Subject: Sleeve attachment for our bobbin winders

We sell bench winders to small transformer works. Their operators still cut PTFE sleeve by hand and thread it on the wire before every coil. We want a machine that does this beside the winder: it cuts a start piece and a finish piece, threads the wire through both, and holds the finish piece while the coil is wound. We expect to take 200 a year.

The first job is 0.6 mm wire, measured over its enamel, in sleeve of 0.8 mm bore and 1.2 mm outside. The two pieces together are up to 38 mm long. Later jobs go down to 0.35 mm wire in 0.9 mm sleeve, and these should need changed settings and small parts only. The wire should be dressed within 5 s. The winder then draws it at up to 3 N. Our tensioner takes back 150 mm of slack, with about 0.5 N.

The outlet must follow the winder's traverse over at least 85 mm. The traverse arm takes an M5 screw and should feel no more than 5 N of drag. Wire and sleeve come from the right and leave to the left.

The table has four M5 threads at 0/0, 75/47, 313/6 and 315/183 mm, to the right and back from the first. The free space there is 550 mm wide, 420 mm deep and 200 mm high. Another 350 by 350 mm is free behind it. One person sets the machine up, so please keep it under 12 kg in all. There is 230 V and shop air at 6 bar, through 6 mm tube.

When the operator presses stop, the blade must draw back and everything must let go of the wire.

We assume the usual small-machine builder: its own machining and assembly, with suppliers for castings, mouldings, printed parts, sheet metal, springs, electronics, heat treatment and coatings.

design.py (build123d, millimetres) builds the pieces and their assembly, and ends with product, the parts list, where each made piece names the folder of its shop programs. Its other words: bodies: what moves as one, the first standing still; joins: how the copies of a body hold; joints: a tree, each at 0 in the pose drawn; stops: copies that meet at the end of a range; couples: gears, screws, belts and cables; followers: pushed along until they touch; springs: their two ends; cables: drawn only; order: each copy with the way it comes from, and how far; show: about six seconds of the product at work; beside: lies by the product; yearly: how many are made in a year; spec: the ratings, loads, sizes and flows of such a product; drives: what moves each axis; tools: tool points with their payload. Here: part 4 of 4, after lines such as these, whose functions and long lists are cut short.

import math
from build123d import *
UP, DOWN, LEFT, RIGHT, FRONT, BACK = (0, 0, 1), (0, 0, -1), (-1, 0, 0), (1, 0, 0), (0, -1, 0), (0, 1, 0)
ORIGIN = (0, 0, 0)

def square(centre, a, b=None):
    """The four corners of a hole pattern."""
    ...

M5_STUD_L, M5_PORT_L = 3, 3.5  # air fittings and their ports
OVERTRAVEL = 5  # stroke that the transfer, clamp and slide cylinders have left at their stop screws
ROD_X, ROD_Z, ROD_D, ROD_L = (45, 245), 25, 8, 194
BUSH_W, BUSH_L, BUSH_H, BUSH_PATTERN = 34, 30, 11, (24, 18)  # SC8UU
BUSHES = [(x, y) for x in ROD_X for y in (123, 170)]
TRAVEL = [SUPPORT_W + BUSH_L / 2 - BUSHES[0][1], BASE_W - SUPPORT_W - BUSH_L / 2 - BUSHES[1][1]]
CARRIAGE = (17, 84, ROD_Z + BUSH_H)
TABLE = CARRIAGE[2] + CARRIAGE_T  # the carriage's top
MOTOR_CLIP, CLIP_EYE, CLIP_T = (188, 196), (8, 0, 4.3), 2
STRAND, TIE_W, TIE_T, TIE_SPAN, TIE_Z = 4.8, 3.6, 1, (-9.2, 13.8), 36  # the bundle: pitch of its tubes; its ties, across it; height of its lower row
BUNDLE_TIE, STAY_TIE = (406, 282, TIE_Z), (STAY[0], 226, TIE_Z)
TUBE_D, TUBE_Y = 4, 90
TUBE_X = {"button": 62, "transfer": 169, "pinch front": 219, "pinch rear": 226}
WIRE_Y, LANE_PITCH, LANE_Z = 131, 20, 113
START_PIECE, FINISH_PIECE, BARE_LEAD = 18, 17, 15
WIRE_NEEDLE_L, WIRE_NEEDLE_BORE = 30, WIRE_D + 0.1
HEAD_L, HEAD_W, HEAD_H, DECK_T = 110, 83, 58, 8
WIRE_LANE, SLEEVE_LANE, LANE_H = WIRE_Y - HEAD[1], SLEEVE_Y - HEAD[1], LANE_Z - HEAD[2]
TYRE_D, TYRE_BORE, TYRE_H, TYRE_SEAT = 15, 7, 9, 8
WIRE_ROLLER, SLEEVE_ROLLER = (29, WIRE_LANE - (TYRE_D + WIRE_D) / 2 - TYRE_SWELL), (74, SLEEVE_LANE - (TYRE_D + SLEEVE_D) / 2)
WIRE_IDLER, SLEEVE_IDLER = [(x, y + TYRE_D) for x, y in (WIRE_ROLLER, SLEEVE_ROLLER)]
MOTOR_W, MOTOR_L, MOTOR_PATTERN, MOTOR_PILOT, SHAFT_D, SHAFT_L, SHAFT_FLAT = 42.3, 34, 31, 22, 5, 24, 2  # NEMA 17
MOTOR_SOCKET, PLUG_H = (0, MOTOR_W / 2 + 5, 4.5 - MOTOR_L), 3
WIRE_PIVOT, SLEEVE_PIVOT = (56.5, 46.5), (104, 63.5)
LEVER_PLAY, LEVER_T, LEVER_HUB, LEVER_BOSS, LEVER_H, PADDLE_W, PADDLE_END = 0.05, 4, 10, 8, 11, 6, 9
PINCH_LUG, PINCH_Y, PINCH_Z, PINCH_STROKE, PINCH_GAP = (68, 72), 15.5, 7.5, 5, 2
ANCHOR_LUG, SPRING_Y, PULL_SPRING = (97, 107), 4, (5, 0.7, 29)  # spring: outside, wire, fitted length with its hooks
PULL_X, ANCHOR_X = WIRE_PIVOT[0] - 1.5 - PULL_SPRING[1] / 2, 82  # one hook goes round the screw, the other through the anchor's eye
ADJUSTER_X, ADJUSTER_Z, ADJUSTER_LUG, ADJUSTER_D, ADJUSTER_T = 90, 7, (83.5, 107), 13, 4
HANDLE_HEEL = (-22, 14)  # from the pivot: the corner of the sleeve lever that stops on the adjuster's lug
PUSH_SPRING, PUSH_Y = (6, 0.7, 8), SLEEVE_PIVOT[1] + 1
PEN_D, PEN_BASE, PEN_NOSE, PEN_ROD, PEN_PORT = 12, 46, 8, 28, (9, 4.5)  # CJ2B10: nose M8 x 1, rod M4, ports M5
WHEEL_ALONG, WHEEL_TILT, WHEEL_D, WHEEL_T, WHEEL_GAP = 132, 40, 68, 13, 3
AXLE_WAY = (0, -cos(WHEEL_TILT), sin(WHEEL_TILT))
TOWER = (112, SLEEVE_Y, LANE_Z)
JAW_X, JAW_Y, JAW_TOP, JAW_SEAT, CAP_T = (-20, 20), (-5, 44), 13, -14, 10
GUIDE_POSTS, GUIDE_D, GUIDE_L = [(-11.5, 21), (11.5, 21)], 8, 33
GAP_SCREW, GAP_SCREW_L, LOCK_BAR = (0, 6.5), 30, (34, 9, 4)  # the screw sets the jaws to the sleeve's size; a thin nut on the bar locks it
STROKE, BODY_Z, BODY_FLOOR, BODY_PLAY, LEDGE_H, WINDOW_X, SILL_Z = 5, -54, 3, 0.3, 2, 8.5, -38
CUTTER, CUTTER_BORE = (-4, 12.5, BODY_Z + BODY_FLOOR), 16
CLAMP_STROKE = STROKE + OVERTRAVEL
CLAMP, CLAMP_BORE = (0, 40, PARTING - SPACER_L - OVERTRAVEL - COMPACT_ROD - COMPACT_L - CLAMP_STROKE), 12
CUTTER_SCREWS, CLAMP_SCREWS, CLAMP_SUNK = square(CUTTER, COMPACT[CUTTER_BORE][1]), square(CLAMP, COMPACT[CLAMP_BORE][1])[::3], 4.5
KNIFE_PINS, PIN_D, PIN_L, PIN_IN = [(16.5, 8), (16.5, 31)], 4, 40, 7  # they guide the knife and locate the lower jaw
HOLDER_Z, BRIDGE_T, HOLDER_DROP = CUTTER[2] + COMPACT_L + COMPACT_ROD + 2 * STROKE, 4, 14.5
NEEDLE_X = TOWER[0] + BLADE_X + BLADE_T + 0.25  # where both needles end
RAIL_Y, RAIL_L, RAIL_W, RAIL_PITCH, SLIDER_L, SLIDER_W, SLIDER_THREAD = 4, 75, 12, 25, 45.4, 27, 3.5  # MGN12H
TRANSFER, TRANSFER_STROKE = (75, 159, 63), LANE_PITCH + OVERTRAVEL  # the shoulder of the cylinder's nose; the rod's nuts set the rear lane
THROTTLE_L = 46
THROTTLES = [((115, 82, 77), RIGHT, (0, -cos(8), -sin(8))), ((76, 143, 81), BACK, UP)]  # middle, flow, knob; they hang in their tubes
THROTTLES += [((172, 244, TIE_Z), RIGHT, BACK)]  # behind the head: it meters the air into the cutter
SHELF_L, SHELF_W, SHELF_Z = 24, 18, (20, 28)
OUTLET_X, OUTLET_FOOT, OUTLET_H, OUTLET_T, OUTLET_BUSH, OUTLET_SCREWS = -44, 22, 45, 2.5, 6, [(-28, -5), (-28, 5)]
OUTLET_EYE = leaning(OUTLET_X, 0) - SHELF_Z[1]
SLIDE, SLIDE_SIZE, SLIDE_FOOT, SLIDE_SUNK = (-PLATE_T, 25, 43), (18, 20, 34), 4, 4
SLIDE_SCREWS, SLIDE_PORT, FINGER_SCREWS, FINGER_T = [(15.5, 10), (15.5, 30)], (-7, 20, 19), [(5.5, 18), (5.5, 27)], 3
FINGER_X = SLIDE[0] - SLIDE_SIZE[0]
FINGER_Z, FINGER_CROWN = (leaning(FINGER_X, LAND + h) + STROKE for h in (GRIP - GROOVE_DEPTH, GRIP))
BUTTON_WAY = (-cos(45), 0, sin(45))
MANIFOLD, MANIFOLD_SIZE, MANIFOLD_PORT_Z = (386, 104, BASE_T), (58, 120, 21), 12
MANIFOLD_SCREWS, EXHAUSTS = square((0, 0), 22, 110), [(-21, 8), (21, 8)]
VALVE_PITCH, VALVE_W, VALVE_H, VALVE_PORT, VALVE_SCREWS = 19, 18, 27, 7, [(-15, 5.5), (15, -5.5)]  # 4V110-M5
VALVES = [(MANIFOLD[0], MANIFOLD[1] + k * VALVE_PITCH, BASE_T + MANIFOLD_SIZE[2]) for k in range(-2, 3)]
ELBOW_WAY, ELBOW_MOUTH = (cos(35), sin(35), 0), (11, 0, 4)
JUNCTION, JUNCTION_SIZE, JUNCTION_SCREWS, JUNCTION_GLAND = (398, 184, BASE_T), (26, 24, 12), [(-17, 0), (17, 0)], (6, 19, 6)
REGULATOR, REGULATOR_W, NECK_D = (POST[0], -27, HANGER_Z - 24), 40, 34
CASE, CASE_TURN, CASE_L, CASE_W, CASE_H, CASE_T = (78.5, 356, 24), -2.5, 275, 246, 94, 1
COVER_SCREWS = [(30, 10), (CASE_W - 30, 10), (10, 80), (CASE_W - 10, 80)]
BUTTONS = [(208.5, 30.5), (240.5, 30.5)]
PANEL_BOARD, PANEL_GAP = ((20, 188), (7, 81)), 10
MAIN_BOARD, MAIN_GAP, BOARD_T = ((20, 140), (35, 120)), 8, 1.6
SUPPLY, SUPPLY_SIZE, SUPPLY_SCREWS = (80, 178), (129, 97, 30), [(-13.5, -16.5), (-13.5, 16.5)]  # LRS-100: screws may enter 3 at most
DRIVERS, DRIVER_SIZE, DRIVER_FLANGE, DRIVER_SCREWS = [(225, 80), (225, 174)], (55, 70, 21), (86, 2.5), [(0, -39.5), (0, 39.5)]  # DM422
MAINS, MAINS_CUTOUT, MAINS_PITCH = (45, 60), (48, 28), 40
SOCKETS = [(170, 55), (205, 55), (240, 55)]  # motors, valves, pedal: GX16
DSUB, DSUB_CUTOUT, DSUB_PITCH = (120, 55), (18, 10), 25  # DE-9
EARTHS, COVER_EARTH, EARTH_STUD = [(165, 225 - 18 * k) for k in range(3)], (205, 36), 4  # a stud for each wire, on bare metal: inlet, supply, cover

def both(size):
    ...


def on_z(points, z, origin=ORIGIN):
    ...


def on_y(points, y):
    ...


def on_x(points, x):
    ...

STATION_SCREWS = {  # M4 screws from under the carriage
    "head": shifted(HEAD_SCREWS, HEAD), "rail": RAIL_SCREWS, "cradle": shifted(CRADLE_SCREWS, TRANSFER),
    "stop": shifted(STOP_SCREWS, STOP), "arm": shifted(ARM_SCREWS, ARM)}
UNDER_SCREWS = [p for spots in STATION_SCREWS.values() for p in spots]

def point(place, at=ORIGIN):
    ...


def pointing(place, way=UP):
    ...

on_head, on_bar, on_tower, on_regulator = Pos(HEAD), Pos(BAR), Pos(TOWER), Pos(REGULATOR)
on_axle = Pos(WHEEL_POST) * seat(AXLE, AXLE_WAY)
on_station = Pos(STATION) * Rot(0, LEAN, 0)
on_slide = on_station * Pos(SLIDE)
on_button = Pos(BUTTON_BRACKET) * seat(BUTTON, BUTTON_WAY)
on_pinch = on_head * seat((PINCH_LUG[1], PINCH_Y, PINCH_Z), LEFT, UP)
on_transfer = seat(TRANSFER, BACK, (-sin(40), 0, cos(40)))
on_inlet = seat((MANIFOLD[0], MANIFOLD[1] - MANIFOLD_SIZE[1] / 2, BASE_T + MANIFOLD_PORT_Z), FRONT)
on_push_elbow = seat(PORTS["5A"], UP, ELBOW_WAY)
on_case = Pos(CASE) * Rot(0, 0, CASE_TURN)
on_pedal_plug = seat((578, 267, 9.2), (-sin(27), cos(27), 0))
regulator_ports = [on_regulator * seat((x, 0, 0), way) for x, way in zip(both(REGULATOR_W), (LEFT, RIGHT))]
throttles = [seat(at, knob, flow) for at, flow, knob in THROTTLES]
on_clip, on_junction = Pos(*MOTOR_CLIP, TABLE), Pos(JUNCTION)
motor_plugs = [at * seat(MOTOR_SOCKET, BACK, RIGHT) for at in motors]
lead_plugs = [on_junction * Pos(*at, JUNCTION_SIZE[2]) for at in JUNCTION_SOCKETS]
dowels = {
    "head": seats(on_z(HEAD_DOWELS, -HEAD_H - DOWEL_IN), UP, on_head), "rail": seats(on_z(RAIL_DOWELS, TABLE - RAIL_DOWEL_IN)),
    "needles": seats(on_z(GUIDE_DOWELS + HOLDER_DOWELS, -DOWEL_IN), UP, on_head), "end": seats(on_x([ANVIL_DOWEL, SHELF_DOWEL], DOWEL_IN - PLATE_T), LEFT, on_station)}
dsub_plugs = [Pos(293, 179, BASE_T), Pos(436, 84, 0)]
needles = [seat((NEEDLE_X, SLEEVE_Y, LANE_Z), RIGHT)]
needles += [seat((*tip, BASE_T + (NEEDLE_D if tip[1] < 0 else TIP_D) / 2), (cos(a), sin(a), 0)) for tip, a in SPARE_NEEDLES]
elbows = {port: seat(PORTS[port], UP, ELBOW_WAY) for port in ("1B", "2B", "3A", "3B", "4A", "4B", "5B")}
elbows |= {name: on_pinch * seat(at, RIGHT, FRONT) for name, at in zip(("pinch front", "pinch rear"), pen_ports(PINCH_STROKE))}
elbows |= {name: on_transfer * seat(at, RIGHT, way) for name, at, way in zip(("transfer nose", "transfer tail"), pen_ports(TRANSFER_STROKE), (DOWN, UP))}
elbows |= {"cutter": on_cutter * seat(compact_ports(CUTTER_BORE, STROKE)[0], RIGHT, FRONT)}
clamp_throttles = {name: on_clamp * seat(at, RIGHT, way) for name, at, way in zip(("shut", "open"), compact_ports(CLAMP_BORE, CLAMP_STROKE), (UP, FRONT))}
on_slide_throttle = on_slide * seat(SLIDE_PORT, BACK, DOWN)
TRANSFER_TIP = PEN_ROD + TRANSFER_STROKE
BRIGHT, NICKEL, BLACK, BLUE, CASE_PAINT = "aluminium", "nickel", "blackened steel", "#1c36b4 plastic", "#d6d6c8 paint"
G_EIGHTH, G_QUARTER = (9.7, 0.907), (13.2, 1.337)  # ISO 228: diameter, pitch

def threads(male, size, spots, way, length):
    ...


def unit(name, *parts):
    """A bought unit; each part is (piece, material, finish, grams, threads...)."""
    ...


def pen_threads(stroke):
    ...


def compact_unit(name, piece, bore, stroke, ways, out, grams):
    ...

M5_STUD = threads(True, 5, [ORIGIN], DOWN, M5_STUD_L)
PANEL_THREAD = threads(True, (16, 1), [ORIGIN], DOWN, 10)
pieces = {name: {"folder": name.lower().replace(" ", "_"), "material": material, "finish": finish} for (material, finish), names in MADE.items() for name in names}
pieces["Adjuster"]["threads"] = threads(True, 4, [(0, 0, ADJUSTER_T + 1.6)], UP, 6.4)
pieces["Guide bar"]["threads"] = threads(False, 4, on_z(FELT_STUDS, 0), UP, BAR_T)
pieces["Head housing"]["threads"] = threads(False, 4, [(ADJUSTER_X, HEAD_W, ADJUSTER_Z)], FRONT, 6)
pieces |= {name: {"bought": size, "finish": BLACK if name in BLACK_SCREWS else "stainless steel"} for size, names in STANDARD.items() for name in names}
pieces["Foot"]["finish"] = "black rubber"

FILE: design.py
for bought in (
    unit("linear ball bush block SC8UU", ("Bush block", "aluminium", BRIGHT, 52, threads(False, 4, on_z(square((0, 0), *BUSH_PATTERN), BUSH_H), DOWN, 8))),
    unit("miniature linear guide MGN12H, rail 75 tapped from below", ("Rail", "steel", "steel", 49, threads(False, 4, [(0, k * RAIL_PITCH, 0) for k in (-1, 0, 1)], UP, 8)),
         ("Slider", "steel", "steel", 54, threads(False, 3, on_z(CUTTER_SCREWS, 13, CUTTER), DOWN, SLIDER_THREAD))),
    unit("stepper motor NEMA 17, 34 long, 1.8 deg, 1.3 A, 0.28 N m", ("Stepper", "steel", "black paint", 175, threads(False, 3, on_z(square((0, 0), MOTOR_PATTERN), 0), DOWN, 4.5)),
         ("Stepper rotor", "steel", "steel", 50)),
    unit("ball bearing 693ZZ 3 x 8 x 4", ("Idler inner ring", "steel", "steel", 0.3), ("Idler outer ring", "steel", "steel", 0.5)),
    unit("shim ring DIN 988 3 x 6 x 1", ("Idler shim", "steel", "steel", 0.2)),
    unit("small washer ISO 7092, 3.2 x 6 x 0.5", ("Slider washer", "stainless steel", "stainless steel", 0.08)),
    unit("hardened and ground dowel pin ISO 8734, 4 m6 x 40", ("Knife pin", "bearing steel 100Cr6", "steel", 3.9)),
    unit("spacer sleeve 3.2 x 6 x 7", ("Clamp spacer", "steel", "zinc steel", 1.1)),
    unit("toothed ring terminal M4 for one earth wire", ("Earth terminal", "copper", "tin", 0.25)),
    unit("serrated lock washer DIN 6798 A M4", ("Earth washer", "steel", "zinc steel", 0.1)),
    unit("keyed plug JST PHR-6, 2 A", ("Motor plug", "PA6", "white plastic", 0.3)),
    unit("distribution block with six keyed 2-pole sockets, 24 V 3 A, and moulded-in cable", ("Junction block", "PA6", "black plastic", 14)),
    unit("keyed plug JST XHP-2, 3 A", ("Lead plug", "PA6", "white plastic", 0.2)),
    unit("cable tie 3.6 x 100", ("Stay tie", "PA6", "black plastic", 0.4)), unit("cable tie 3.6 x 80", ("Bundle tie", "PA6", "black plastic", 0.3)),
    unit("nylon P-clip for cable of 6", ("Cable clip", "PA6", "black plastic", 0.5)),
    unit("spacer sleeve 5.2 x 8 x 4", ("Wheel spacer", "steel", "zinc steel", 0.9)),
    unit("socket cap screw M3 x 30, threaded to the head", ("Gap screw", "stainless steel", "stainless steel", 1.8, threads(True, 3, [ORIGIN], DOWN, GAP_SCREW_L))),
    unit("brass thumb screw M3 x 8", ("Thumb screw", "brass", "brass", 2, threads(True, 3, [ORIGIN], DOWN, 8))),
    unit("eye stud M3 x 32", ("Spring anchor", "steel", "zinc steel", 1.6, threads(True, 3, [(0, 0, 5)], UP, 27))),
    unit("flanged ceramic eyelet 2 x 4", ("Eyelet", "ceramic", "#eeb0ac plastic", 0.4)),
    unit("flanged ceramic guide bush 2.2 x 6, polished, coned and rounded", ("Outlet bush", "ceramic", "#55524e plastic", 0.2)),
    unit("rubber tube 2.3 x 3.6", ("Lead-in hose", "rubber", "black rubber", 0.2)),
    unit("pen air cylinder CJ2B10, stroke 5, double-acting, rod made to length", ("Pinch cylinder", "stainless steel", "stainless steel", 20, pen_threads(PINCH_STROKE)), ("Pinch rod", "stainless steel", "chrome", 5)),
    unit("pen air cylinder CJ2B10, stroke 25, double-acting", ("Transfer cylinder", "stainless steel", "stainless steel", 24, pen_threads(TRANSFER_STROKE)),
         ("Transfer rod", "stainless steel", "chrome", 7, threads(True, 4, [(0, 0, TRANSFER_TIP)], DOWN, 15))),
    unit("cylinder nose nut M8 x 1, 11 across flats", ("Nose nut", "steel", NICKEL, 1.3, threads(False, (PEN_NOSE, 1), [ORIGIN], UP, 3))),
    compact_unit("compact air cylinder CQSB16-5T, bore 16, stroke 5, spring-extended", "Cutter", CUTTER_BORE, STROKE, 1, STROKE, (38, 12)),
    compact_unit("compact air cylinder CQSB12-10D, bore 12, stroke 10, double-acting", "Clamp", CLAMP_BORE, CLAMP_STROKE, 2, OVERTRAVEL, (29, 7)),
    unit("air slide cylinder, bore 10, stroke 10, spring return", ("Slide cylinder", "aluminium", "black paint", 26, threads(False, 5, [SLIDE_PORT], FRONT, M5_PORT_L)),
         ("Slide table", "steel", BLACK, 14, threads(False, 3, on_x(FINGER_SCREWS, -SLIDE_SIZE[0]), RIGHT, 3.95))),
    unit("banjo hose elbow M5 for 4 mm tube", ("Elbow", "brass", NICKEL, 4, M5_STUD)),
    unit("banjo one-way throttle M5 for 4 mm tube, meter-out, set by screwdriver", ("Clamp throttle", "brass", NICKEL, 7, M5_STUD)),
    unit("banjo one-way throttle M5 for 4 mm tube, meter-in, set by screwdriver", ("Slide throttle", "brass", NICKEL, 7, M5_STUD)),
    unit("slotted port plug M5", ("Port plug", "brass", NICKEL, 1.3, M5_STUD)),
    unit("swivel push-in elbow M5 for 4 mm tube", ("Push-in elbow", "brass", "brass", 8, M5_STUD), ("Elbow collet", "acetal", BLUE, 0.3)),
    unit("push-in fitting G1/8 for 6 mm tube", ("Manifold fitting", "brass", "brass", 9, threads(True, G_EIGHTH, [ORIGIN], DOWN, 6)), ("Manifold collet", "acetal", BLUE, 0.6)),
    unit("flat sintered bronze silencer G1/8", ("Silencer", "brass", "brass", 5, threads(True, G_EIGHTH, [ORIGIN], DOWN, 6))),
    unit("push-in fitting G1/4 for 6 mm tube", ("Regulator fitting", "brass", "brass", 15, threads(True, G_QUARTER, [ORIGIN], DOWN, 6)), ("Regulator collet", "acetal", BLUE, 0.6)),
    unit("inline one-way throttle for 4 mm tube", ("Throttle", "PBT", "black plastic", 6, threads(False, (4, 0.5), [(0, 0, 8)], DOWN, 5.5)),
         ("Throttle knob", "brass", "brass", 4, threads(True, (4, 0.5), [(0, 0, 8)], DOWN, 5.5)), ("Throttle collet", "acetal", BLUE, 0.3)),
    unit("valve manifold 100M-5F", ("Manifold", "aluminium", BRIGHT, 290, threads(False, G_EIGHTH, [(0, -MANIFOLD_SIZE[1] / 2, MANIFOLD_PORT_Z)], BACK, 8),
         *[threads(False, G_EIGHTH, on_y(EXHAUSTS, y), way, 8) for y, way in zip(both(MANIFOLD_SIZE[1]), (BACK, FRONT))],
         threads(False, 2.5, [(x, y + valve[1] - MANIFOLD[1], MANIFOLD_SIZE[2]) for valve in VALVES for x, y in VALVE_SCREWS], DOWN, 6.5))),
    unit("5/2 solenoid valve 4V110-M5, 24 V 2.5 W, with gasket", ("Valve", "aluminium", "black paint", 110, threads(False, 5, [(x, 0, VALVE_H) for x in both(2 * VALVE_PORT)], DOWN, 4))),
    unit("air filter regulator AFR2000, G1/4, 0.05 to 0.85 MPa",
         ("Regulator body", "aluminium", "#8f8a78 paint", 120, threads(False, G_QUARTER, [(-REGULATOR_W / 2, 0, 0)], RIGHT, 8),
          threads(False, G_QUARTER, [(REGULATOR_W / 2, 0, 0)], LEFT, 8), threads(False, G_EIGHTH, [(0, -REGULATOR_W / 2, 0)], BACK, 8)),
         ("Regulator bonnet", "acetal", "black plastic", 40, threads(True, (NECK_D, 1.5), [(0, 0, 24)], UP, 12)), ("Regulator knob", "acetal", "#2a2a2e plastic", 15),
         ("Filter bowl", "PC", "clear", 18), ("Filter element", "HDPE", "#d98f8f plastic", 6)),
    unit("ring nut M34 x 1.5, turned by hand", ("Regulator nut", "acetal", "black plastic", 6, threads(False, (NECK_D, 1.5), [ORIGIN], UP, 8))),
    unit("pressure gauge 42 mm, 1 MPa, G1/8 at the back", ("Gauge", "steel", "#26282a paint", 45, threads(True, G_EIGHTH, [ORIGIN], DOWN, 6)),
         ("Gauge bezel", "steel", "chrome", 6), ("Gauge glass", "acrylic", "clear", 1.6), ("Gauge hand", "aluminium", "white paint", 0.1)),
    unit("push button 7 mm, normally open, 24 V 1 A", ("Start button", "brass", NICKEL, 4, threads(True, (7, 0.75), [(0, 0, -3)], UP, 6)), ("Start cap", "ABS", "#b8665e plastic", 0.1)),
    unit("panel nut M7 x 0.75", ("Start nut", "brass", NICKEL, 0.7, threads(False, (7, 0.75), [ORIGIN], UP, 2))),
    unit("latching stop button 16 mm, normally closed, 24 V 5 A", ("Stop button", "PC", "black plastic", 8, PANEL_THREAD), ("Stop cap", "PC", "#b4202c plastic", 0.6)),
    unit("push button 16 mm, normally open, 24 V 3 A", ("Run button", "PC", "black plastic", 8, PANEL_THREAD), ("Run cap", "PC", "#127a4c plastic", 0.6)),
    unit("panel nut M16 x 1", ("Panel nut", "brass", NICKEL, 2.5, threads(False, (16, 1), [ORIGIN], UP, 3))),
    *[unit(f"tactile switch 6 x 6 with {name.lower()} cap", (f"{name} key", "ABS", f"{colour} plastic", 0.8))
      for name, colour in (("Grey", "#667072"), ("Yellow", "#c39a1c"), ("Green", "#3c6a24"), ("Red", "#b01c24"), ("Arrow", "#747876"))],
    unit("red LED 2 x 5 on a spacer", ("Lamp", "acrylic", "#5a1216 plastic", 0.2)),
    unit("LED display CC56-12SRWA, four digits", ("Display", "PC", "black plastic", 8)),
    unit("power supply LRS-100-24, 230 V to 24 V 4.5 A", ("Power supply", "aluminium", BRIGHT, 340, threads(False, 3, on_z(SUPPLY_SCREWS, 0), UP, 4))),
    unit("microstep driver DM422, 24 V 2.2 A", ("Stepper driver", "aluminium", "black paint", 100)),
    unit("mains inlet IEC C14 with switch and 3 A fuse 5 x 20, 250 V", ("Mains inlet", "PA6", "black plastic", 30)),
    unit("round socket GX16, 4 A", ("Round socket", "zinc", NICKEL, 9, threads(True, (16, 1), [(0, 0, 7)], DOWN, 17))),
    unit("round plug GX16, 4 A, with knurled ring", ("Round plug", "zinc", "chrome", 16, threads(False, (16, 1), [(0, 0, 2)], UP, 5))),
    unit("D-sub socket DE-9", ("Winder socket", "steel", NICKEL, 7, threads(False, 3, [(x, 0, -CASE_T) for x in both(DSUB_PITCH)], DOWN, 6))),
    unit("D-sub plug DE-9 in a moulded hood", ("Winder plug", "PVC", "#3a3a3a plastic", 18)),
):
    pieces |= bought


# ---- Copies, bodies and the order of assembly

def each(name, first, last=None):
    """Copies 1 to first, or first to last."""
    return [f"{name}-{k}" for k in (range(first, last + 1) if last else range(1, first + 1))]


def one(*names):
    return [f"{name}-1" for name in names]


def elbow_at(*names):
    return [f"Elbow-{list(elbows).index(name) + 1}" for name in names]


def put(copies, way=None, travel=40):
    return {"put": copies, **({"from": list(way), "travel": travel} if way else {})}


def in_turn(copies, way, travel=40):
    return [put([copy], way, travel) for copy in copies]


def group(name, steps, way, travel):
    return [{"group": name, "steps": steps}, put([f"@{name}"], way, travel)]


def screwed_down(station):
    return put([f"Station screw-{UNDER_SCREWS.index(at) + 1}" for at in STATION_SCREWS[station]], DOWN)


def dowels_of(station):
    every = sum(dowels.values(), [])
    return [f"Dowel-{k + 1}" for k, at in enumerate(every) if any(at is mine for mine in dowels[station])]


def idler_steps(k):
    rings = [[f"Idler inner ring-{n}", f"Idler outer ring-{n}"] for n in (2 * k - 1, 2 * k)]
    return [put([f"Idler shim-{k}"], UP), *group(f"idler {k}", [put([f"Tyre-{k + 1}"]), put(rings[0], DOWN), put(rings[1], UP)], UP, 40), put([f"Idler screw-{k}"], UP)]


def needle_steps(k, way, travel):
    return group(f"needle {k}", [put([f"Needle tube-{k}"]), put([f"Needle tip-{k}"], pointing(needles[k - 1], DOWN))], way, travel)


def throttle_parts(k):
    return [f"Throttle-{k}", f"Throttle knob-{k}", *each("Throttle collet", 2 * k - 1, 2 * k)]


STATION_LEFT, STATION_RIGHT, STATION_UP = (pointing(on_station, way) for way in (LEFT, RIGHT, UP))
CASE_LEFT, CASE_RIGHT, CASE_FRONT, CASE_BACK = (pointing(on_case, way) for way in (LEFT, RIGHT, FRONT, BACK))
PANEL_PARTS = [*each("Grey key", 9), *one("Yellow key", "Green key", "Red key", "Display"), *each("Arrow key", 4), *each("Lamp", 6)]

head_steps = [
    put(one("Head housing")), put(dowels_of("needles"), UP),
    *[put([f"Stepper-{k}", f"Stepper rotor-{k}"], DOWN, 90) for k in (1, 2)], put(each("Motor screw", 8), UP),
    *[{"put": [f"Motor plug-{k + 1}"], "path": [list(pointing(at) * 6), [0, 0, -40]]} for k, at in enumerate(motor_plugs)],
    *group("wire roller", [put(one("Roller hub")), put(one("Tyre"), UP)], UP, 40), put(one("Sleeve roller"), UP),
    put(one("Roller set screw"), FRONT), {"put": ["Roller set screw-2"], "path": [[0, -8, 0], [0, 0, 30]]},
    put(one("Pinch cylinder", "Pinch rod"), RIGHT, 70), {"put": one("Nose nut"), "path": [[-12, 0, 0], [0, 0, 30]]},
    put(elbow_at("pinch front", "pinch rear"), UP),
    {"put": one("Adjuster"), "path": [[0, -10, 0], [0, 0, 30]]},
    *group("sleeve lever", [put(one("Sleeve lever")), put(one("Push spring"), BACK)], UP, 40), put(one("Wire lever"), UP),
    put(each("Pivot bush", 2), UP), put(each("Pivot screw", 2), UP), *idler_steps(1), *idler_steps(2), put(each("Tube post", 3), UP),
    {"group": "anchor", "steps": [put(one("Spring anchor")), put(one("Anchor nut"), RIGHT)]}, {"put": ["@anchor"], "path": [[-19, 0, 0], [0, -30, 0]]},
    put(["Anchor nut-2"], RIGHT), *group("spring pin", [put(one("Spring screw")), put(one("Spring nut"), BACK)], FRONT, 40), put(one("Pull spring"), UP),
    *in_turn(one("Guide shim", "Guide block", "Guide screw"), UP), put(one("Wire needle"), LEFT), put(one("Thumb screw"), UP),
    *in_turn(one("Holder shim", "Needle holder"), UP), put(each("Holder screw", 2), UP), *needle_steps(1, LEFT, 90), put(each("Needle screw", 2), UP),
    put(["Needle tube-5", "Entry tube-1"], RIGHT, 100), put(each("Tube screw", 3), UP), put(one("Lead-in hose"), RIGHT),
]
tower_steps = [
    put(one("Rail", "Slider")), *group("body", [put(one("Tower body")), put(each("Knife pin", 2), UP, 60)], UP, 40),
    put(one("Cutter cylinder", "Cutter rod"), UP, 60), put(each("Slider washer", 4), UP, 60), put(each("Slider screw", 4), UP, 60),
    put(one("Clamp cylinder", "Clamp rod"), UP, 60), put(each("Cylinder screw", 2), UP, 60),
    put(elbow_at("cutter"), LEFT), put(each("Clamp throttle", 2), BACK), *in_turn(one("Blade holder", "Cutter screw"), UP),
    *group("lower jaw", [put(one("Lower jaw")), put(each("Jaw bush", 2), DOWN), put(one("Sleeve pad"), UP), put(each("Pad screw", 2), UP)], UP, 40), put(each("Jaw screw", 2), UP),
    put(one("Clamp spacer"), UP), *group("upper jaw", [put(one("Upper jaw")), put(each("Guide post", 2), DOWN)], UP, 40),
    *in_turn(one("Clamp screw", "Jaw cap"), UP), put(each("Cap screw", 2), UP), put(one("Lock bar"), UP), *group("gap screw", [put(one("Gap screw")), put(one("Gap nut"), DOWN)], UP, 40),
    put(one("Blade"), RIGHT), put(each("Blade screw", 2), RIGHT), *in_turn(one("Blade gib", "Gib screw"), FRONT),
]
station_steps = [
    put(one("End plate")), put(dowels_of("end"), STATION_LEFT), *in_turn(one("Wire tail", "Top screw"), STATION_UP), put(one("Anvil"), STATION_LEFT), put(one("Anvil screw"), STATION_RIGHT),
    put(one("Slide cylinder", "Slide table"), STATION_LEFT), put(each("Slide screw", 2), STATION_LEFT), put(one("Slide throttle"), BACK),
    put(one("Finger"), STATION_LEFT), put(each("Finger screw", 2), STATION_LEFT),
    *group("outlet", [put(one("Outlet shelf")), *group("finger stop", [put(one("Finger stop")), put(one("Finger stop nut"), -STATION_UP)], STATION_UP, 40),
                      put(one("Outlet bracket"), STATION_UP), put(each("Outlet screw", 2), STATION_UP, 60), put(["Outlet bush-1"], STATION_RIGHT)], STATION_LEFT, 40),
    put(one("Shelf screw"), STATION_LEFT),
]
bar_steps = [
    put(one("Guide bar")), put(each("Felt screw", 2), DOWN), *in_turn([*each("Felt", 2), *one("Felt plate", "Felt nut", "Wing nut", "Inlet bracket")], UP),
    put(each("Inlet screw", 2), UP), {"put": each("Eyelet", 3), "path": [[-6, 0, 0], [0, 0, 30]]},
]
arm_steps = [
    put(one("Wheel arm")), put(one("Wheel post"), UP), put(each("Wheel post screw", 2), DOWN), *in_turn(one("Wire eye", "Eye washer", "Eye screw"), UP),
    put(one("Wheel spacer"), AXLE_WAY), *group("wheel", [put(one("Wheel")), put(one("Wheel inner ring", "Wheel outer ring"), -Vector(AXLE_WAY))], AXLE_WAY, 60),
    put(one("Axle screw"), AXLE_WAY),
]
carriage_steps = [
    put(one("Carriage plate")), put(each("Bush block", 4), DOWN), put(each("Bush screw", 8), UP), put(dowels_of("head") + dowels_of("rail"), UP),
    put(one("Button bracket"), UP), {"put": one("Bracket screw"), "path": [[0, 0, 14], [0, -30, 0]]},
    {"put": one("Start button", "Start cap"), "path": [list(Vector(BUTTON_WAY) * -12), [0, -30, 0]]}, put(one("Start nut"), BUTTON_WAY),
    *group("transfer drive", [put(one("Cradle")), put(one("Transfer cylinder", "Transfer rod"), FRONT, 120), put(["Nose nut-2"], BACK, 50), put(one("Rod nut"), BACK),
                              put(elbow_at("transfer nose", "transfer tail"), pointing(on_transfer, RIGHT))], UP, 60), screwed_down("cradle"),
    *group("tower", tower_steps, UP, 60), screwed_down("rail"), put(one("Transfer lug"), BACK), put([*each("Lug screw", 2), "Rod nut-2"], BACK),
    *group("stop", [put(one("Stop block")), *group("stop screw", [put(one("Stop screw")), put(one("Stop nut"), FRONT)], BACK, 40),
                    put(one("Stop set screw"), UP)], UP, 100), screwed_down("stop"),
    *group("head", head_steps, UP, 100), screwed_down("head"),
    *group("end station", station_steps, LEFT, 80), put(each("Toe screw", 2), STATION_UP, 110),
    put(one("Arm post"), UP, 90), screwed_down("arm"), *group("arm", arm_steps, UP, 40), put(each("Bar screw", 3, 4), UP),
    *group("bar", bar_steps, RIGHT, 240), put(each("Bar screw", 2), UP),
    put(throttle_parts(1), FRONT), put(throttle_parts(2), UP, 80), *in_turn(one("Cable clip", "Clip screw", "Tube stay"), UP, 80), put(each("Clip screw", 4, 5), UP, 80),
    put(throttle_parts(3), BACK), {"put": one("Stay tie"), "in_place": "tied"},
]
controller_steps = [
    put(one("Case tray")), put(each("Clinch nut", 9, 10), CASE_FRONT),
    *[{"put": [f"Clinch nut-{first + k}"], "path": [list(inward * 8), list(CASE_BACK * (CASE_W / 2 - y)), [0, 0, 100]]}
      for first, inward in ((1, CASE_RIGHT), (5, CASE_LEFT)) for k, (y, _) in enumerate(COVER_SCREWS)],
    put(each("Panel standoff", 6), CASE_FRONT), put([*each("Main standoff", 4), *each("Clinch nut", 11, 14), *each("Earth stud", 3)], DOWN), put(one("Overlay"), CASE_FRONT),
    {"group": "panel", "steps": [put(one("Panel board")), put(PANEL_PARTS, CASE_FRONT), put(one("Display window"), CASE_FRONT)]},
    {"put": ["@panel"], "path": [list(CASE_BACK * 15), [0, 0, 100]]}, put(each("Panel screw", 6), CASE_BACK),
    put(one("Stop button", "Stop cap"), CASE_FRONT), put(one("Panel nut"), CASE_BACK), put(one("Run button", "Run cap"), CASE_FRONT), put(["Panel nut-2"], CASE_BACK),
    put(each("Round socket", 3), CASE_BACK), put(each("Panel nut", 3, 5), CASE_FRONT), put(one("Mains inlet"), CASE_BACK), put(one("Winder socket"), CASE_FRONT),
    put(each("Socket screw", 4), CASE_BACK), *[put(each(name, 3), UP, 100) for name in ("Earth terminal", "Earth washer", "Earth nut")],
    {"put": one("Power supply"), "path": [list(CASE_FRONT * 6), [0, 0, 100]]}, put(each("Supply screw", 2), DOWN),
    put(each("Stepper driver", 2), UP, 100), put(each("Floor screw", 4), UP, 100),
    put(one("Main board"), UP, 100), put(each("Main screw", 4), UP, 100), put(each("Foot", 4), DOWN),
    *group("cover", [put(one("Case cover")), put(["Earth stud-4"], CASE_RIGHT), *in_turn(["Earth terminal-4", "Earth washer-4", "Earth nut-4"], CASE_LEFT)], UP, 110),
    put(each("Cover screw", 4), CASE_LEFT), put(each("Cover screw", 5, 8), CASE_RIGHT), put(each("Round plug", 2), CASE_BACK),
]
guard_steps = [
    *group("guard", [put(one("Blade guard")), put(one("Guard left side"), LEFT), put(one("Guard right side"), RIGHT)], UP, 120), put(each("Guard screw", 2), UP),
]
regulator_steps = [
    put(one("Regulator post")), put(one("Regulator bracket"), FRONT), put(each("Regulator washer", 2), FRONT, 60), put(each("Regulator screw", 2), FRONT, 60),
    put(one("Regulator body", "Regulator bonnet", "Regulator knob", "Filter bowl", "Filter element"), DOWN, 180), put(one("Regulator nut"), UP, 70),
    put(one("Regulator fitting", "Regulator collet"), LEFT), put(["Regulator fitting-2", "Regulator collet-2"], RIGHT),
    put(one("Gauge", "Gauge bezel", "Gauge glass", "Gauge hand"), FRONT),
]
order = [
    put(one("Base plate")),
    put(one("Manifold"), UP), put(each("Manifold screw", 4), UP), put(one("Manifold fitting", "Manifold collet"), FRONT, 60),
    put(each("Silencer", 2), FRONT, 60), put(each("Silencer", 3, 4), BACK, 60),
    put(each("Valve", 5), UP), put(each("Valve screw", 10), UP), put(each("Port plug", 2), UP), put(each("Elbow", 7), UP), put(one("Push-in elbow", "Elbow collet"), UP),
    *group("regulator", regulator_steps, UP, 80), put(each("Post screw", 2), UP, 160),
    put(one("Junction block"), UP), put(each("Clip screw", 2, 3), UP), put(each("Lead plug", 6), UP),
    *group("carriage", [*carriage_steps, put(each("Guide rod", 2), FRONT, 200), put(each("Rod support", 2), FRONT), put(each("Rod support", 3, 4), BACK),
                        put(each("Rod set screw", 4), LEFT)], UP, 190), put(each("Support screw", 8), UP, 140),
    *group("controller", controller_steps, UP, 60),
    put(each("Tyre", 4, 8), UP), *needle_steps(2, UP, 40), *needle_steps(3, UP, 40), *needle_steps(4, BACK, 100),
    *group("hairpin", [put(one("Hairpin")), put(one("Hairpin rung"), UP)], BACK, 100),
    put(one("Winder plug"), BACK), put(["Winder plug-2"], RIGHT), put(["Round plug-3"], UP), {"put": one("Bundle tie"), "in_place": "tied"},
    *guard_steps,
]


def copies_in(steps):
    return [copy for step in steps for copy in (copies_in(step["steps"]) if "group" in step else step["put"]) if copy[0] != "@"]


moving = {
    "wire roller": one("Stepper rotor", "Roller hub", "Roller set screw", "Tyre"),
    "sleeve roller": ["Stepper rotor-2", "Sleeve roller-1", "Roller set screw-2"],
    "pinch rod": one("Pinch rod"),
    "wire lever": [*one("Wire lever", "Idler shim", "Idler screw", "Spring screw", "Spring nut"), *each("Idler inner ring", 2)],
    "wire idler": ["Tyre-2", *each("Idler outer ring", 2)],
    "sleeve lever": ["Sleeve lever-1", "Idler shim-2", "Idler screw-2", *each("Idler inner ring", 3, 4)],
    "sleeve idler": ["Tyre-3", *each("Idler outer ring", 3, 4)],
    "jaw": [*one("Upper jaw", "Clamp rod", "Clamp spacer", "Clamp screw", "Jaw cap", "Lock bar", "Gap screw", "Gap nut"), *each("Guide post", 2), *each("Cap screw", 2)],
    "knife": [*one("Blade holder", "Cutter rod", "Cutter screw", "Blade gib", "Gib screw", "Blade"), *each("Blade screw", 2)],
    "finger": [*one("Slide table", "Finger"), *each("Finger screw", 2)],
    "wheel": one("Wheel", "Wheel outer ring"),
}
moving["tower"] = [copy for copy in copies_in(tower_steps) if copy not in ["Rail-1", *moving["jaw"], *moving["knife"]]]
moving["tower"] += [*one("Transfer lug", "Transfer rod"), *each("Lug screw", 2), *each("Rod nut", 2)]
bodies = {"frame": one("Base plate"), "carriage": [copy for copy in copies_in(carriage_steps + guard_steps) if copy not in sum(moving.values(), [])], **moving}


# ---- Tubes and cables

def cable(d, finish, *runs):
    """Each run is a body and its points; a point is (x, y, z), or (place, direction) where the direction is fixed."""
    marks = [(body, Vector(p[0]), Vector(p[1])) if len(p) == 2 else (body, Vector(p), None) for body, *points in runs for p in points]
    legs = [(b[1] - a[1]).normalized() for a, b in zip(marks, marks[1:])]
    ways = [a + b for a, b in zip([legs[0], *legs], [*legs, legs[-1]])]
    return {"d": d, "finish": finish, "through": [[body, list(at), list((free if way is None else way).normalized())] for (body, at, way), free in zip(marks, ways)]}


def leaving(place, at=ELBOW_MOUTH, way=RIGHT):
    return point(place, at), pointing(place, way)


def entering(place, at=ELBOW_MOUTH, way=RIGHT):
    return point(place, at), -pointing(place, way)


def trunk(k):
    """Strand k of the slack bundle from the valves to the stay on the carriage: two rows of four tubes, and the start button's lead beside them."""
    out, up = ((1.5 - k % 4) * STRAND, k // 4 * STRAND) if k < 8 else (2.5 * STRAND, STRAND / 2)
    z, off = TIE_Z + up, Vector(0, out, up)
    return (("frame", (458 + out, 230, z + 12), (443 + 0.7 * out, 268 + 0.7 * out, z + 3), (Vector(BUNDLE_TIE) + off, LEFT)),
            ("carriage", (336, 259 + out, z), (280, 232 + out, z), (Vector(STAY_TIE) + off, LEFT)))


def air(port, k, *points, tower=()):
    start = leaving(on_push_elbow, (16, 0, 12)) if port == "5A" else leaving(elbows[port])
    lane = 456 - k * STRAND
    return cable(TUBE_D, HOSE, ("frame", start, ((lane, min(start[0].Y + 58, 190), 68), (0.15, 1, 0))), *trunk(k), ("carriage", *points), ("tower", *tower))


def under_carriage(name):
    x = TUBE_X[name]
    lane = min(max(x, 85), 204) + (7 if name == "pinch rear" else 0)
    way = Vector(x - lane, -30, 0).normalized()
    return [((lane + 14, 222, 32), (-1, -0.3, -0.2)), ((lane, 202, 27), FRONT), ((lane, 140, 25), FRONT), (Vector(x, TUBE_Y, 23) - way * 14, way),
            ((x, TUBE_Y, CARRIAGE[2]), UP), ((x, TUBE_Y, TABLE + 1), UP)]


def through_throttle(k):
    return [entering(throttles[k], (-x, 0, 0)) for x in both(THROTTLE_L)]


def in_case(*points):
    return [(point(on_case, p[0]), pointing(on_case, p[1])) if len(p) == 2 else tuple(point(on_case, p)) for p in points]


def under_case(k):
    """From the floor behind the machine, under the controller, into plug k."""
    x, z = SOCKETS[k]
    return in_case(((2 + 8 * k, -30, -20), BACK), ((4 + 8 * k, 14, -20), BACK), ((60, 34 - 7 * k, -20), RIGHT), ((x, 150, -20), BACK), ((x, CASE_W + 36, -21), BACK), ((x, CASE_W + 72, 17), UP), ((x, CASE_W + 35, z), FRONT))


def lead(d, colour, start, end, height, *via):
    """A lead inside the controller; an end without a direction is a terminal that looks up."""
    ends = [p if len(p) == 2 else (p, way) for p, way in ((start, UP), (end, DOWN))]
    middle = (Vector(ends[0][0]) + Vector(ends[1][0])) / 2
    return cable(d, f"{colour} plastic", ("frame", *in_case(ends[0], *(via or [(middle.X, middle.Y, height)]), ends[1])))


def terminal(centre, size, count, k, side=1):
    return centre[0] + side * (size[0] / 2 - 6), centre[1] + (k - (count - 1) / 2) * (size[1] - 8) / count, CASE_T + size[2] / 2


def plug(name, pole=0):
    return BOARD_PLUGS[name][0] + pole, BOARD_PLUGS[name][1], MAIN_GAP + BOARD_T


def screw_terminal(name, pole, way=RIGHT):
    """A lead leaves these from the side."""
    return tuple(Vector(plug(name)) + Vector(way) * 5 + Vector(way[1] * pole, way[0] * pole, 2)), way


def earth_tag(k):
    return EARTHS[k][0] - 3.6, EARTHS[k][1], CASE_T + 1


def button(k, x):
    return (BUTTONS[k][0] + x, 26, BUTTONS[k][1]), FRONT


def rear(centre, depth, x=0, z=0):
    return (centre[0] + x, CASE_W - depth, centre[1] + z), BACK


HOSE = "black rubber"
BOARD_PLUGS = {"J1": (120, 112), "J2": (132, 53), "J3": (132, 69), "J4": (132, 85), "J5": (120, 69), "J6": (120, 85), "J7": (84, 113), "J8": (62, 42),
               "J9": (110, 42), "J10": (42, 113)}
PANEL_PLUG = (135, 70)
air_tubes = [
    air("1B", 0, *through_throttle(2), ((108, 240, 56), (-1, 0, 0.7)), tower=[((89.5, 212, 77), FRONT), entering(elbows["cutter"])]),
    air("2B", 1, ((110, 236, 30), LEFT), ((70, 216, 48), (-1, -1, 0.7)), (61, 200, 65), (52, 196, 81), (42, 187, 86), entering(on_slide_throttle)),
    air("3A", 2, *under_carriage("pinch rear"), (239, 88, 79), ((255, 87, 104), (0.5, 0, 1)), entering(elbows["pinch rear"])),
    air("3B", 3, *under_carriage("pinch front"), ((225, 88, 104), UP), entering(elbows["pinch front"])),
    air("4A", 4, ((185, 233, 41), LEFT), ((150, 222, 58), (-0.6, -0.4, 1)), tower=[entering(clamp_throttles["open"])]),
    air("4B", 5, ((185, 229, 42), LEFT), ((145, 214, 84), (-0.3, -0.1, 1)), tower=[((124, 210, 117), (-1, -0.2, 0)), entering(clamp_throttles["shut"])]),
    air("5A", 6, ((125, 232, 36), LEFT), ((84, 218, 70), (-0.5, -0.6, 1)), ((74, 194, 88), FRONT), *through_throttle(1), entering(elbows["transfer tail"])),
    air("5B", 7, *under_carriage("transfer"), *through_throttle(0), ((80, 96, 77), BACK), ((72, 116, 71), (-0.3, 1, 0)), entering(elbows["transfer nose"])),
    cable(6, HOSE, ("frame", leaving(on_inlet, (0, 0, 15), UP), ((407, 9, 23), RIGHT), (460, -3, 5), ((490, -6, 4), RIGHT), ((507, -6, 19), UP), (478, -13, 50),
                    entering(regulator_ports[1], (0, 0, 15), UP))),
]
motor_fork = point(on_clip, CLIP_EYE) + (0, -8, 0), BACK  # the sheath ends here, and four of its eight cores go on to each motor's plug
motor_leads = [
    cable(3, HOSE, ("carriage", leaving(at, (0, 0, PLUG_H), UP), *via, ((196, 170, 51), BACK), motor_fork))
    for at, via in zip(motor_plugs, ([], [((217, 104, 60), (-0.3, 0, -1)), ((207, 118, 51), BACK)]))]
machine_cables = [
    *motor_leads,
    cable(6, HOSE, ("carriage", motor_fork, ((196, 208, 50), BACK), (212, 250, 46)), ("frame", (222, 292, 18), ((190, 312, 10), LEFT), (135, 300, 10), *under_case(0))),
    *[cable(3, HOSE, ("frame", ((x + 45, y, z + VALVE_H), UP), ((x + 58 - 2 * k, y + 18, 78), BACK), ((424 - 2 * k, 176 + 2 * k, 52 - 2 * k), (-1, 0.3, -0.6)), entering(at, (0, 0, PLUG_H), UP)))
      for k, ((x, y, z), at) in enumerate(zip(VALVES, lead_plugs))],
    cable(3.5, HOSE, ("frame", leaving(lead_plugs[5], (0, 0, PLUG_H), UP), ((422, 196, 39), (1, 0.3, 0)), (456, 202, 44)), *trunk(8),
          ("carriage", *under_carriage("button"), entering(on_button, (0, 0, -15), DOWN))),
    cable(6, HOSE, ("frame", leaving(on_junction, JUNCTION_GLAND, BACK), (414, 231, 11), (452, 254, 5), (520, 272, 10), (548, 326, 12), (518, 364, 11), (474, 350, 10), (440, 322, 5),
                    (400, 314, 4), (330, 292, 4), (262, 266, 4), (140, 280, 4), *under_case(1))),
    cable(8, "#8a8a8a rubber", ("frame", leaving(dsub_plugs[0], (0, 0, 8), FRONT), (299, 133, 16), (321, 87, 15), (348, 50, 31), (386, 36, 40), (426, 35, 39), (465, 47, 40),
                                (511, 82, 45), (552, 145, 50), (560, 212, 58), (524, 240, 70), (478, 212, 80), (481, 152, 78), (490, 110, 66), (478, 66, 54), (450, 52, 26),
                                entering(dsub_plugs[1], (0, 0, 8), FRONT))),
    cable(6, HOSE, ("frame", leaving(on_pedal_plug, (0, 0, 35), UP), (548, 338, 6), (515, 364, 4), (476, 342, 4), (486, 270, 4), (500, 190, 4), (544, 134, 4), (553, 86, 4),
                    (524, 58, 4), (490, 78, 4), (484, 130, 5), (510, 140, 11), (535, 92, 10), (513, 55, 10), (478, 52, 5), (468, 110, 4), (500, 195, 10), (542, 222, 4),
                    (585, 234, 4))),
]
controller_leads = [
    *[lead(2, colour, terminal(SUPPLY, SUPPLY_SIZE, 7, k), rear(MAINS, 22, x), 0, (125, 200, 48 + 4 * k - 16), (MAINS[0] + x + 20, 200, 60))
      for colour, k, x in (("brown", 6, 15), ("blue", 5, 5))],
    lead(2, "green", earth_tag(0), rear(MAINS, 22, -15), 0, (145, 212, 66), (55, 198, 68)),
    lead(2, "green", earth_tag(1), terminal(SUPPLY, SUPPLY_SIZE, 7, 4), 36),
    lead(2, "green", earth_tag(2), ((CASE_L - 2, COVER_EARTH[0] - 3.6, COVER_EARTH[1]), RIGHT), 0, (176, 160, 82), (240, 140, 82), (256, 190, 44)),  # slack to lift the cover
    *[lead(2, colour, terminal(SUPPLY, SUPPLY_SIZE, 7, k), (screw_terminal("J1", x, BACK)[0], FRONT), 0, (132 + x, 134 + 4 * k, 44), (122 + x, 124, 36)) for colour, k, x in (("red", 0, 2.5), ("black", 2, -2.5))],
    *[lead(2, "red", screw_terminal("J2", pole), button(0, pole), 0, (155, 50 + pole, 34), (195, 44 + pole, 32)) for pole in both(5)],
    *[lead(1.4, "white", plug("J9", pole), button(1, -2 * pole), 0, (140, 44 - pole, 42), (224, 46 - pole, 38)) for pole in both(2.5)],
    *[lead(2, colour, screw_terminal(f"J{3 + k}", y), terminal(DRIVERS[k], DRIVER_SIZE, 10, pole, -1), 42)
      for k in (0, 1) for colour, y, pole in (("red", -2.5, 4), ("black", 2.5, 5))],
    *[lead(3, "grey", plug(f"J{5 + k}"), terminal(DRIVERS[k], DRIVER_SIZE, 10, 1, -1), 50) for k in (0, 1)],
    *[lead(4, "black", terminal(DRIVERS[k], DRIVER_SIZE, 10, 8, -1), rear(SOCKETS[0], 10, 5 * k - 2.5), 56) for k in (0, 1)],
    lead(5, "grey", plug("J7"), rear(SOCKETS[1], 10), 0, (105, 135, 56), (190, 195, 64)),
    lead(3, "grey", plug("J10"), rear(SOCKETS[2], 10), 0, (65, 130, 66), (222, 190, 74)),
    lead(3, "grey", plug("J10"), rear(DSUB, 7), 52),
    lead(4, "grey", plug("J8"), ((PANEL_PLUG[0], PANEL_GAP + BOARD_T, PANEL_PLUG[1]), FRONT), 0, (88, 44, 54), (122, 36, 70)),
]
cables = air_tubes + machine_cables + controller_leads


def joint(name, kind, on, moves, at, axis, **more):
    return {"name": name, "type": kind, "on": on, "moves": moves, "at": list(at), "axis": list(axis), **more}


def deck(at, z=LANE_H):
    return list(point(on_head, (*at, z)))


def roll(length):
    """Degrees of a roller that feed this length."""
    return round(length / (math.pi * TYRE_D) * 360)


PARKED = NEEDLE_X + WIRE_NEEDLE_L / 2  # the wire's end between two coils: a cut 15 off either way still leaves it in the needle
JAW_MOUTH = TOWER[0] + JAW_X[1]
THREAD = PARKED - JAW_MOUTH + START_PIECE + FINISH_PIECE + BARE_LEAD
RIDE = JAW_MOUTH - FINISH_PIECE / 2 - point(on_station, (FINGER_X - FINGER_T / 2, 0, FINGER_Z - STROKE)).X  # brings the finish piece's middle under the finger
DRAW_BACK = PARKED - point(on_station, (OUTLET_X, 0, SHELF_Z[1] + OUTLET_EYE)).X
LEVER_OPEN = round(math.degrees(math.atan2(*HANDLE_HEEL[::-1]) - math.acos((ADJUSTER_LUG[0] - SLEEVE_PIVOT[0]) / math.hypot(*HANDLE_HEEL))), 1)

product = {
    "name": "Sleeve cutting and threading machine for a coil winder",
    "yearly": 200,
    "pieces": pieces,
    "bodies": bodies,

    # Screws on cutter, jaws, finger, rollers and levers are set with medium thread locker
    "joins": [
        *[[post, "Head housing-1", "glue"] for post in each("Tube post", 3)],
        *[[pin, f"{piece}-1", "press"] for station, piece in (("head", "Carriage plate"), ("rail", "Carriage plate"), ("needles", "Head housing"), ("end", "End plate"))
          for pin in dowels_of(station)],
        *[[pin, "Tower body-1", "press"] for pin in each("Knife pin", 2)],
        # Plugs hold in their sockets by their contacts and friction locks
        *[[f"Motor plug-{k}", f"Stepper-{k}", "press"] for k in (1, 2)], *[[lead_end, "Junction block-1", "press"] for lead_end in each("Lead plug", 6)],
        ["Stay tie-1", "Tube stay-1", "tie"],
        # Tyres and hose are stretched on
        ["Tyre-1", "Roller hub-1", "press"], *[[f"Idler outer ring-{k}", f"Tyre-{(k + 3) // 2}", "press"] for k in range(1, 5)],
        ["Lead-in hose-1", "Needle tube-5", "press"],
        *[[f"Needle tip-{k}", f"Needle tube-{k}", "solder"] for k in range(1, 5)],
        ["Wheel outer ring-1", "Wheel-1", "press"],
        *[[eyelet, "Inlet bracket-1", "glue"] for eyelet in each("Eyelet", 3)], ["Outlet bush-1", "Outlet bracket-1", "glue"],
        *[[bush, "Lower jaw-1", "press"] for bush in each("Jaw bush", 2)],
        *[[post, "Upper jaw-1", "press"] for post in each("Guide post", 2)],
        # Release rings come snapped into their fittings
        *[[f"Throttle collet-{k}", f"Throttle-{(k + 1) // 2}", "press"] for k in range(1, 2 * len(THROTTLES) + 1)],
        *[[f"Regulator collet-{k}", f"Regulator fitting-{k}", "press"] for k in (1, 2)],
        ["Hairpin rung-1", "Hairpin-1", "weld"],
        *[[f"Guard {side} side-1", "Blade guard-1", "weld"] for side in ("left", "right")],
        *[[spare, "Base plate-1", "rests"] for spare in (*each("Tyre", 4, 8), *each("Needle tube", 2, 3), "Needle tip-4", "Hairpin-1", "Winder plug-1")],
        # Nuts, standoffs and studs clinch themselves into the sheet
        *[[insert, "Case tray-1", "press"] for insert in (*each("Clinch nut", 14), *each("Panel standoff", 6), *each("Main standoff", 4), *each("Earth stud", 3))],
        ["Earth stud-4", "Case cover-1", "press"],
        *[[stuck, "Case tray-1", "glue"] for stuck in ("Overlay-1", *each("Foot", 4))],  # self-adhesive
        *[[part, "Panel board-1", "solder"] for part in PANEL_PARTS], ["Display window-1", "Display-1", "glue"],
    ],
    "joints": [
        joint("carriage", "slide", "frame", "carriage", (*BUSHES[0], ROD_Z), BACK, range=TRAVEL, holds_by="load"),  # the winder's traverse moves it, by a link to the M5 hole beside the head
        joint("wire feed", "hinge", "carriage", "wire roller", deck(WIRE_ROLLER, -DECK_T), UP),
        joint("sleeve feed", "hinge", "carriage", "sleeve roller", deck(SLEEVE_ROLLER, -DECK_T), UP),
        joint("pinch release", "slide", "carriage", "pinch rod", point(on_pinch), LEFT, range=[0, PINCH_STROKE]),
        joint("wire lever", "hinge", "carriage", "wire lever", deck(WIRE_PIVOT, LEVER_T), DOWN, range=[0, 6]),
        joint("wire idler", "hinge", "wire lever", "wire idler", deck(WIRE_IDLER), UP),
        joint("sleeve lever", "hinge", "carriage", "sleeve lever", deck(SLEEVE_PIVOT, LEVER_T), DOWN, range=[0, LEVER_OPEN]),
        joint("sleeve idler", "hinge", "sleeve lever", "sleeve idler", deck(SLEEVE_IDLER), UP),
        joint("transfer", "slide", "carriage", "tower", point(on_tower, (*CUTTER[:2], BODY_Z - 7)), FRONT, range=[0, LANE_PITCH]),
        joint("clamp", "slide", "tower", "jaw", point(on_tower, (*GUIDE_POSTS[0], 0)), UP, range=[0, STROKE]),
        joint("cutter", "slide", "tower", "knife", point(on_tower, (*KNIFE_PINS[0], HOLDER_Z - 5)), DOWN, range=[0, STROKE]),
        joint("sleeve stop", "slide", "carriage", "finger", point(on_slide, (SLIDE_PORT[0], 6, 5)), -STATION_UP, range=[0, STROKE]),
        joint("wheel", "hinge", "carriage", "wheel", point(on_axle, (0, 0, WHEEL_GAP + 2)), AXLE_WAY),
    ],
    "stops": [
        {"joint": "carriage", "at": TRAVEL[0], "between": ["Bush block-1", "Rod support-1"]},
        {"joint": "carriage", "at": TRAVEL[1], "between": ["Bush block-2", "Rod support-3"]},
        {"joint": "transfer", "at": LANE_PITCH, "between": ["Tower body-1", "Stop screw-1"]},
        {"joint": "sleeve lever", "at": LEVER_OPEN, "between": ["Sleeve lever-1", "Head housing-1"]},
        {"joint": "clamp", "at": 0, "between": ["Gap screw-1", "Lower jaw-1"]},
        {"joint": "sleeve stop", "at": STROKE, "between": ["Slide table-1", "Finger stop-1"]},
    ],
    "couples": [
        {"follows": "wire idler", "drive": "wire feed", "ratio": -1, "between": ["Tyre-2", "Tyre-1"], "friction": True},
        {"follows": "sleeve idler", "drive": "sleeve feed", "ratio": -1, "between": ["Tyre-3", "Sleeve roller-1"], "friction": True},
    ],
    "followers": [{"joint": "wire lever", "between": ["Wire lever-1", "Pinch rod-1"], "toward": -1}],
    "springs": [
        {"copy": "Pull spring-1", "from": ["wire lever", deck((PULL_X, SPRING_Y), PINCH_Z)], "to": ["carriage", deck((PULL_X + PULL_SPRING[2], SPRING_Y), PINCH_Z)]},
        {"copy": "Push spring-1", "from": ["sleeve lever", deck((ADJUSTER_X, PUSH_Y), ADJUSTER_Z)], "to": ["carriage", deck((ADJUSTER_X, PUSH_Y + PUSH_SPRING[2]), ADJUSTER_Z)]},
    ],
    "drives": [
        {"joint": "wire feed", "by": ["Stepper-1", "Stepper rotor-1"], "rated": 0.22, "peak": 0.28, "speed": roll(200)},
        {"joint": "sleeve feed", "by": ["Stepper-2", "Stepper rotor-2"], "rated": 0.22, "peak": 0.28, "speed": roll(150)},
        {"joint": "pinch release", "by": one("Pinch cylinder", "Pinch rod"), "rated": 39, "peak": 43, "speed": 50},
        {"joint": "transfer", "by": one("Transfer cylinder", "Transfer rod"), "rated": 33, "peak": 36, "speed": 130},
        {"joint": "clamp", "by": one("Clamp cylinder", "Clamp rod"), "rated": 42, "peak": 46, "speed": 50},
        {"joint": "cutter", "by": one("Cutter cylinder", "Cutter rod"), "rated": 75, "peak": 84, "speed": 50},
        {"joint": "sleeve stop", "by": one("Slide cylinder", "Slide table"), "rated": 35, "peak": 39, "speed": 50},
    ],
    "tools": [{"on": "Lower jaw-1", "at": list(TOWER), "payload_kg": 0.3}],
    # Rails:   230 V 0.6 A from the inlet, through its switch and 3 A fuse, to the supply; earth from the inlet to a stud of its own, and from two more to supply and cover.
    #          24 V 4.5 A from the supply to the main board (J1). 5 V 0.5 A from U2 for both boards.
    #          24 V 2.1 A drive rail from J2 through the red stop button, which cuts both drivers and valves 1 to 4.
    # Stop:    without current blade and finger rise and jaws and nip open, so all lets go. The transfer valve is fed ahead of the button, through F1,
    #          and keeps its state: the tower stays in its lane. The board senses the rail, and switches nothing on again until the run button is pressed.
    # Motors:  wire stepper 1.3 A, driver 1 (power J3, step and direction J5); sleeve stepper 1.3 A, driver 2 (J4, J6); both by socket 1 and the motor cable.
    # Valves:  cutter, sleeve stop, pinch release, clamp, transfer, 0.1 A each: Q1 to Q5, J7, socket 2, the valve cable and a plug each on the junction block.
    # Inputs:  start button by the valve cable (J7); run button (J9); pedal (socket 3) through optocoupler U3 (J10); keys (J8).
    # Outputs: ready signal to the winder (D-sub) through optocoupler U4 (J10); readout and lamps (J8).
    "cables": cables,
    "order": order,
    "show": [
        {"move": {"sleeve feed": roll(START_PIECE), "wheel": 35}, "seconds": 0.35},
        {"move": {"cutter": STROKE}, "seconds": 0.2},
        {"move": {"cutter": 0}, "seconds": 0.2},
        {"move": {"sleeve feed": roll(START_PIECE + FINISH_PIECE), "wheel": 70}, "seconds": 0.35},
        {"move": {"cutter": STROKE}, "seconds": 0.2},
        {"move": {"cutter": 0, "sleeve feed": roll(START_PIECE + FINISH_PIECE - 1)}, "seconds": 0.2},  # the stub draws back out of the blade's way
        {"move": {"transfer": LANE_PITCH}, "seconds": 0.35},
        {"move": {"wire feed": roll(THREAD)}, "seconds": 0.6},
        {"move": {"clamp": STROKE}, "seconds": 0.2},
        {"move": {"transfer": 0}, "seconds": 0.35},
        {"move": {"wire feed": roll(THREAD + RIDE)}, "seconds": 0.8},
        {"move": {"sleeve stop": STROKE, "pinch release": PINCH_STROKE}, "seconds": 0.2},
        {"move": {"carriage": -60}, "seconds": 0.7},
        {"move": {"carriage": 0}, "seconds": 0.7},
        {"move": {"clamp": 0, "pinch release": 0, "sleeve stop": 0}, "seconds": 0.2},
        {"move": {"wire feed": roll(THREAD + RIDE - DRAW_BACK)}, "seconds": 1.1},
    ],
    "beside": ["Case tray-1"],  # the controller stands on its own feet, tied on by its cables
    "spec": {"grams": 10250, "volts": 230, "watts": 100,  # the mass is an estimate: 7.25 kg of mechanism and 3 kg of controller
             "flows": [{"of": "air", "bar": 5.5, "in": list(point(regulator_ports[0], (0, 0, 5))), "out": list(point(regulator_ports[1], (0, 0, 5))), "bore": 3}]},
}
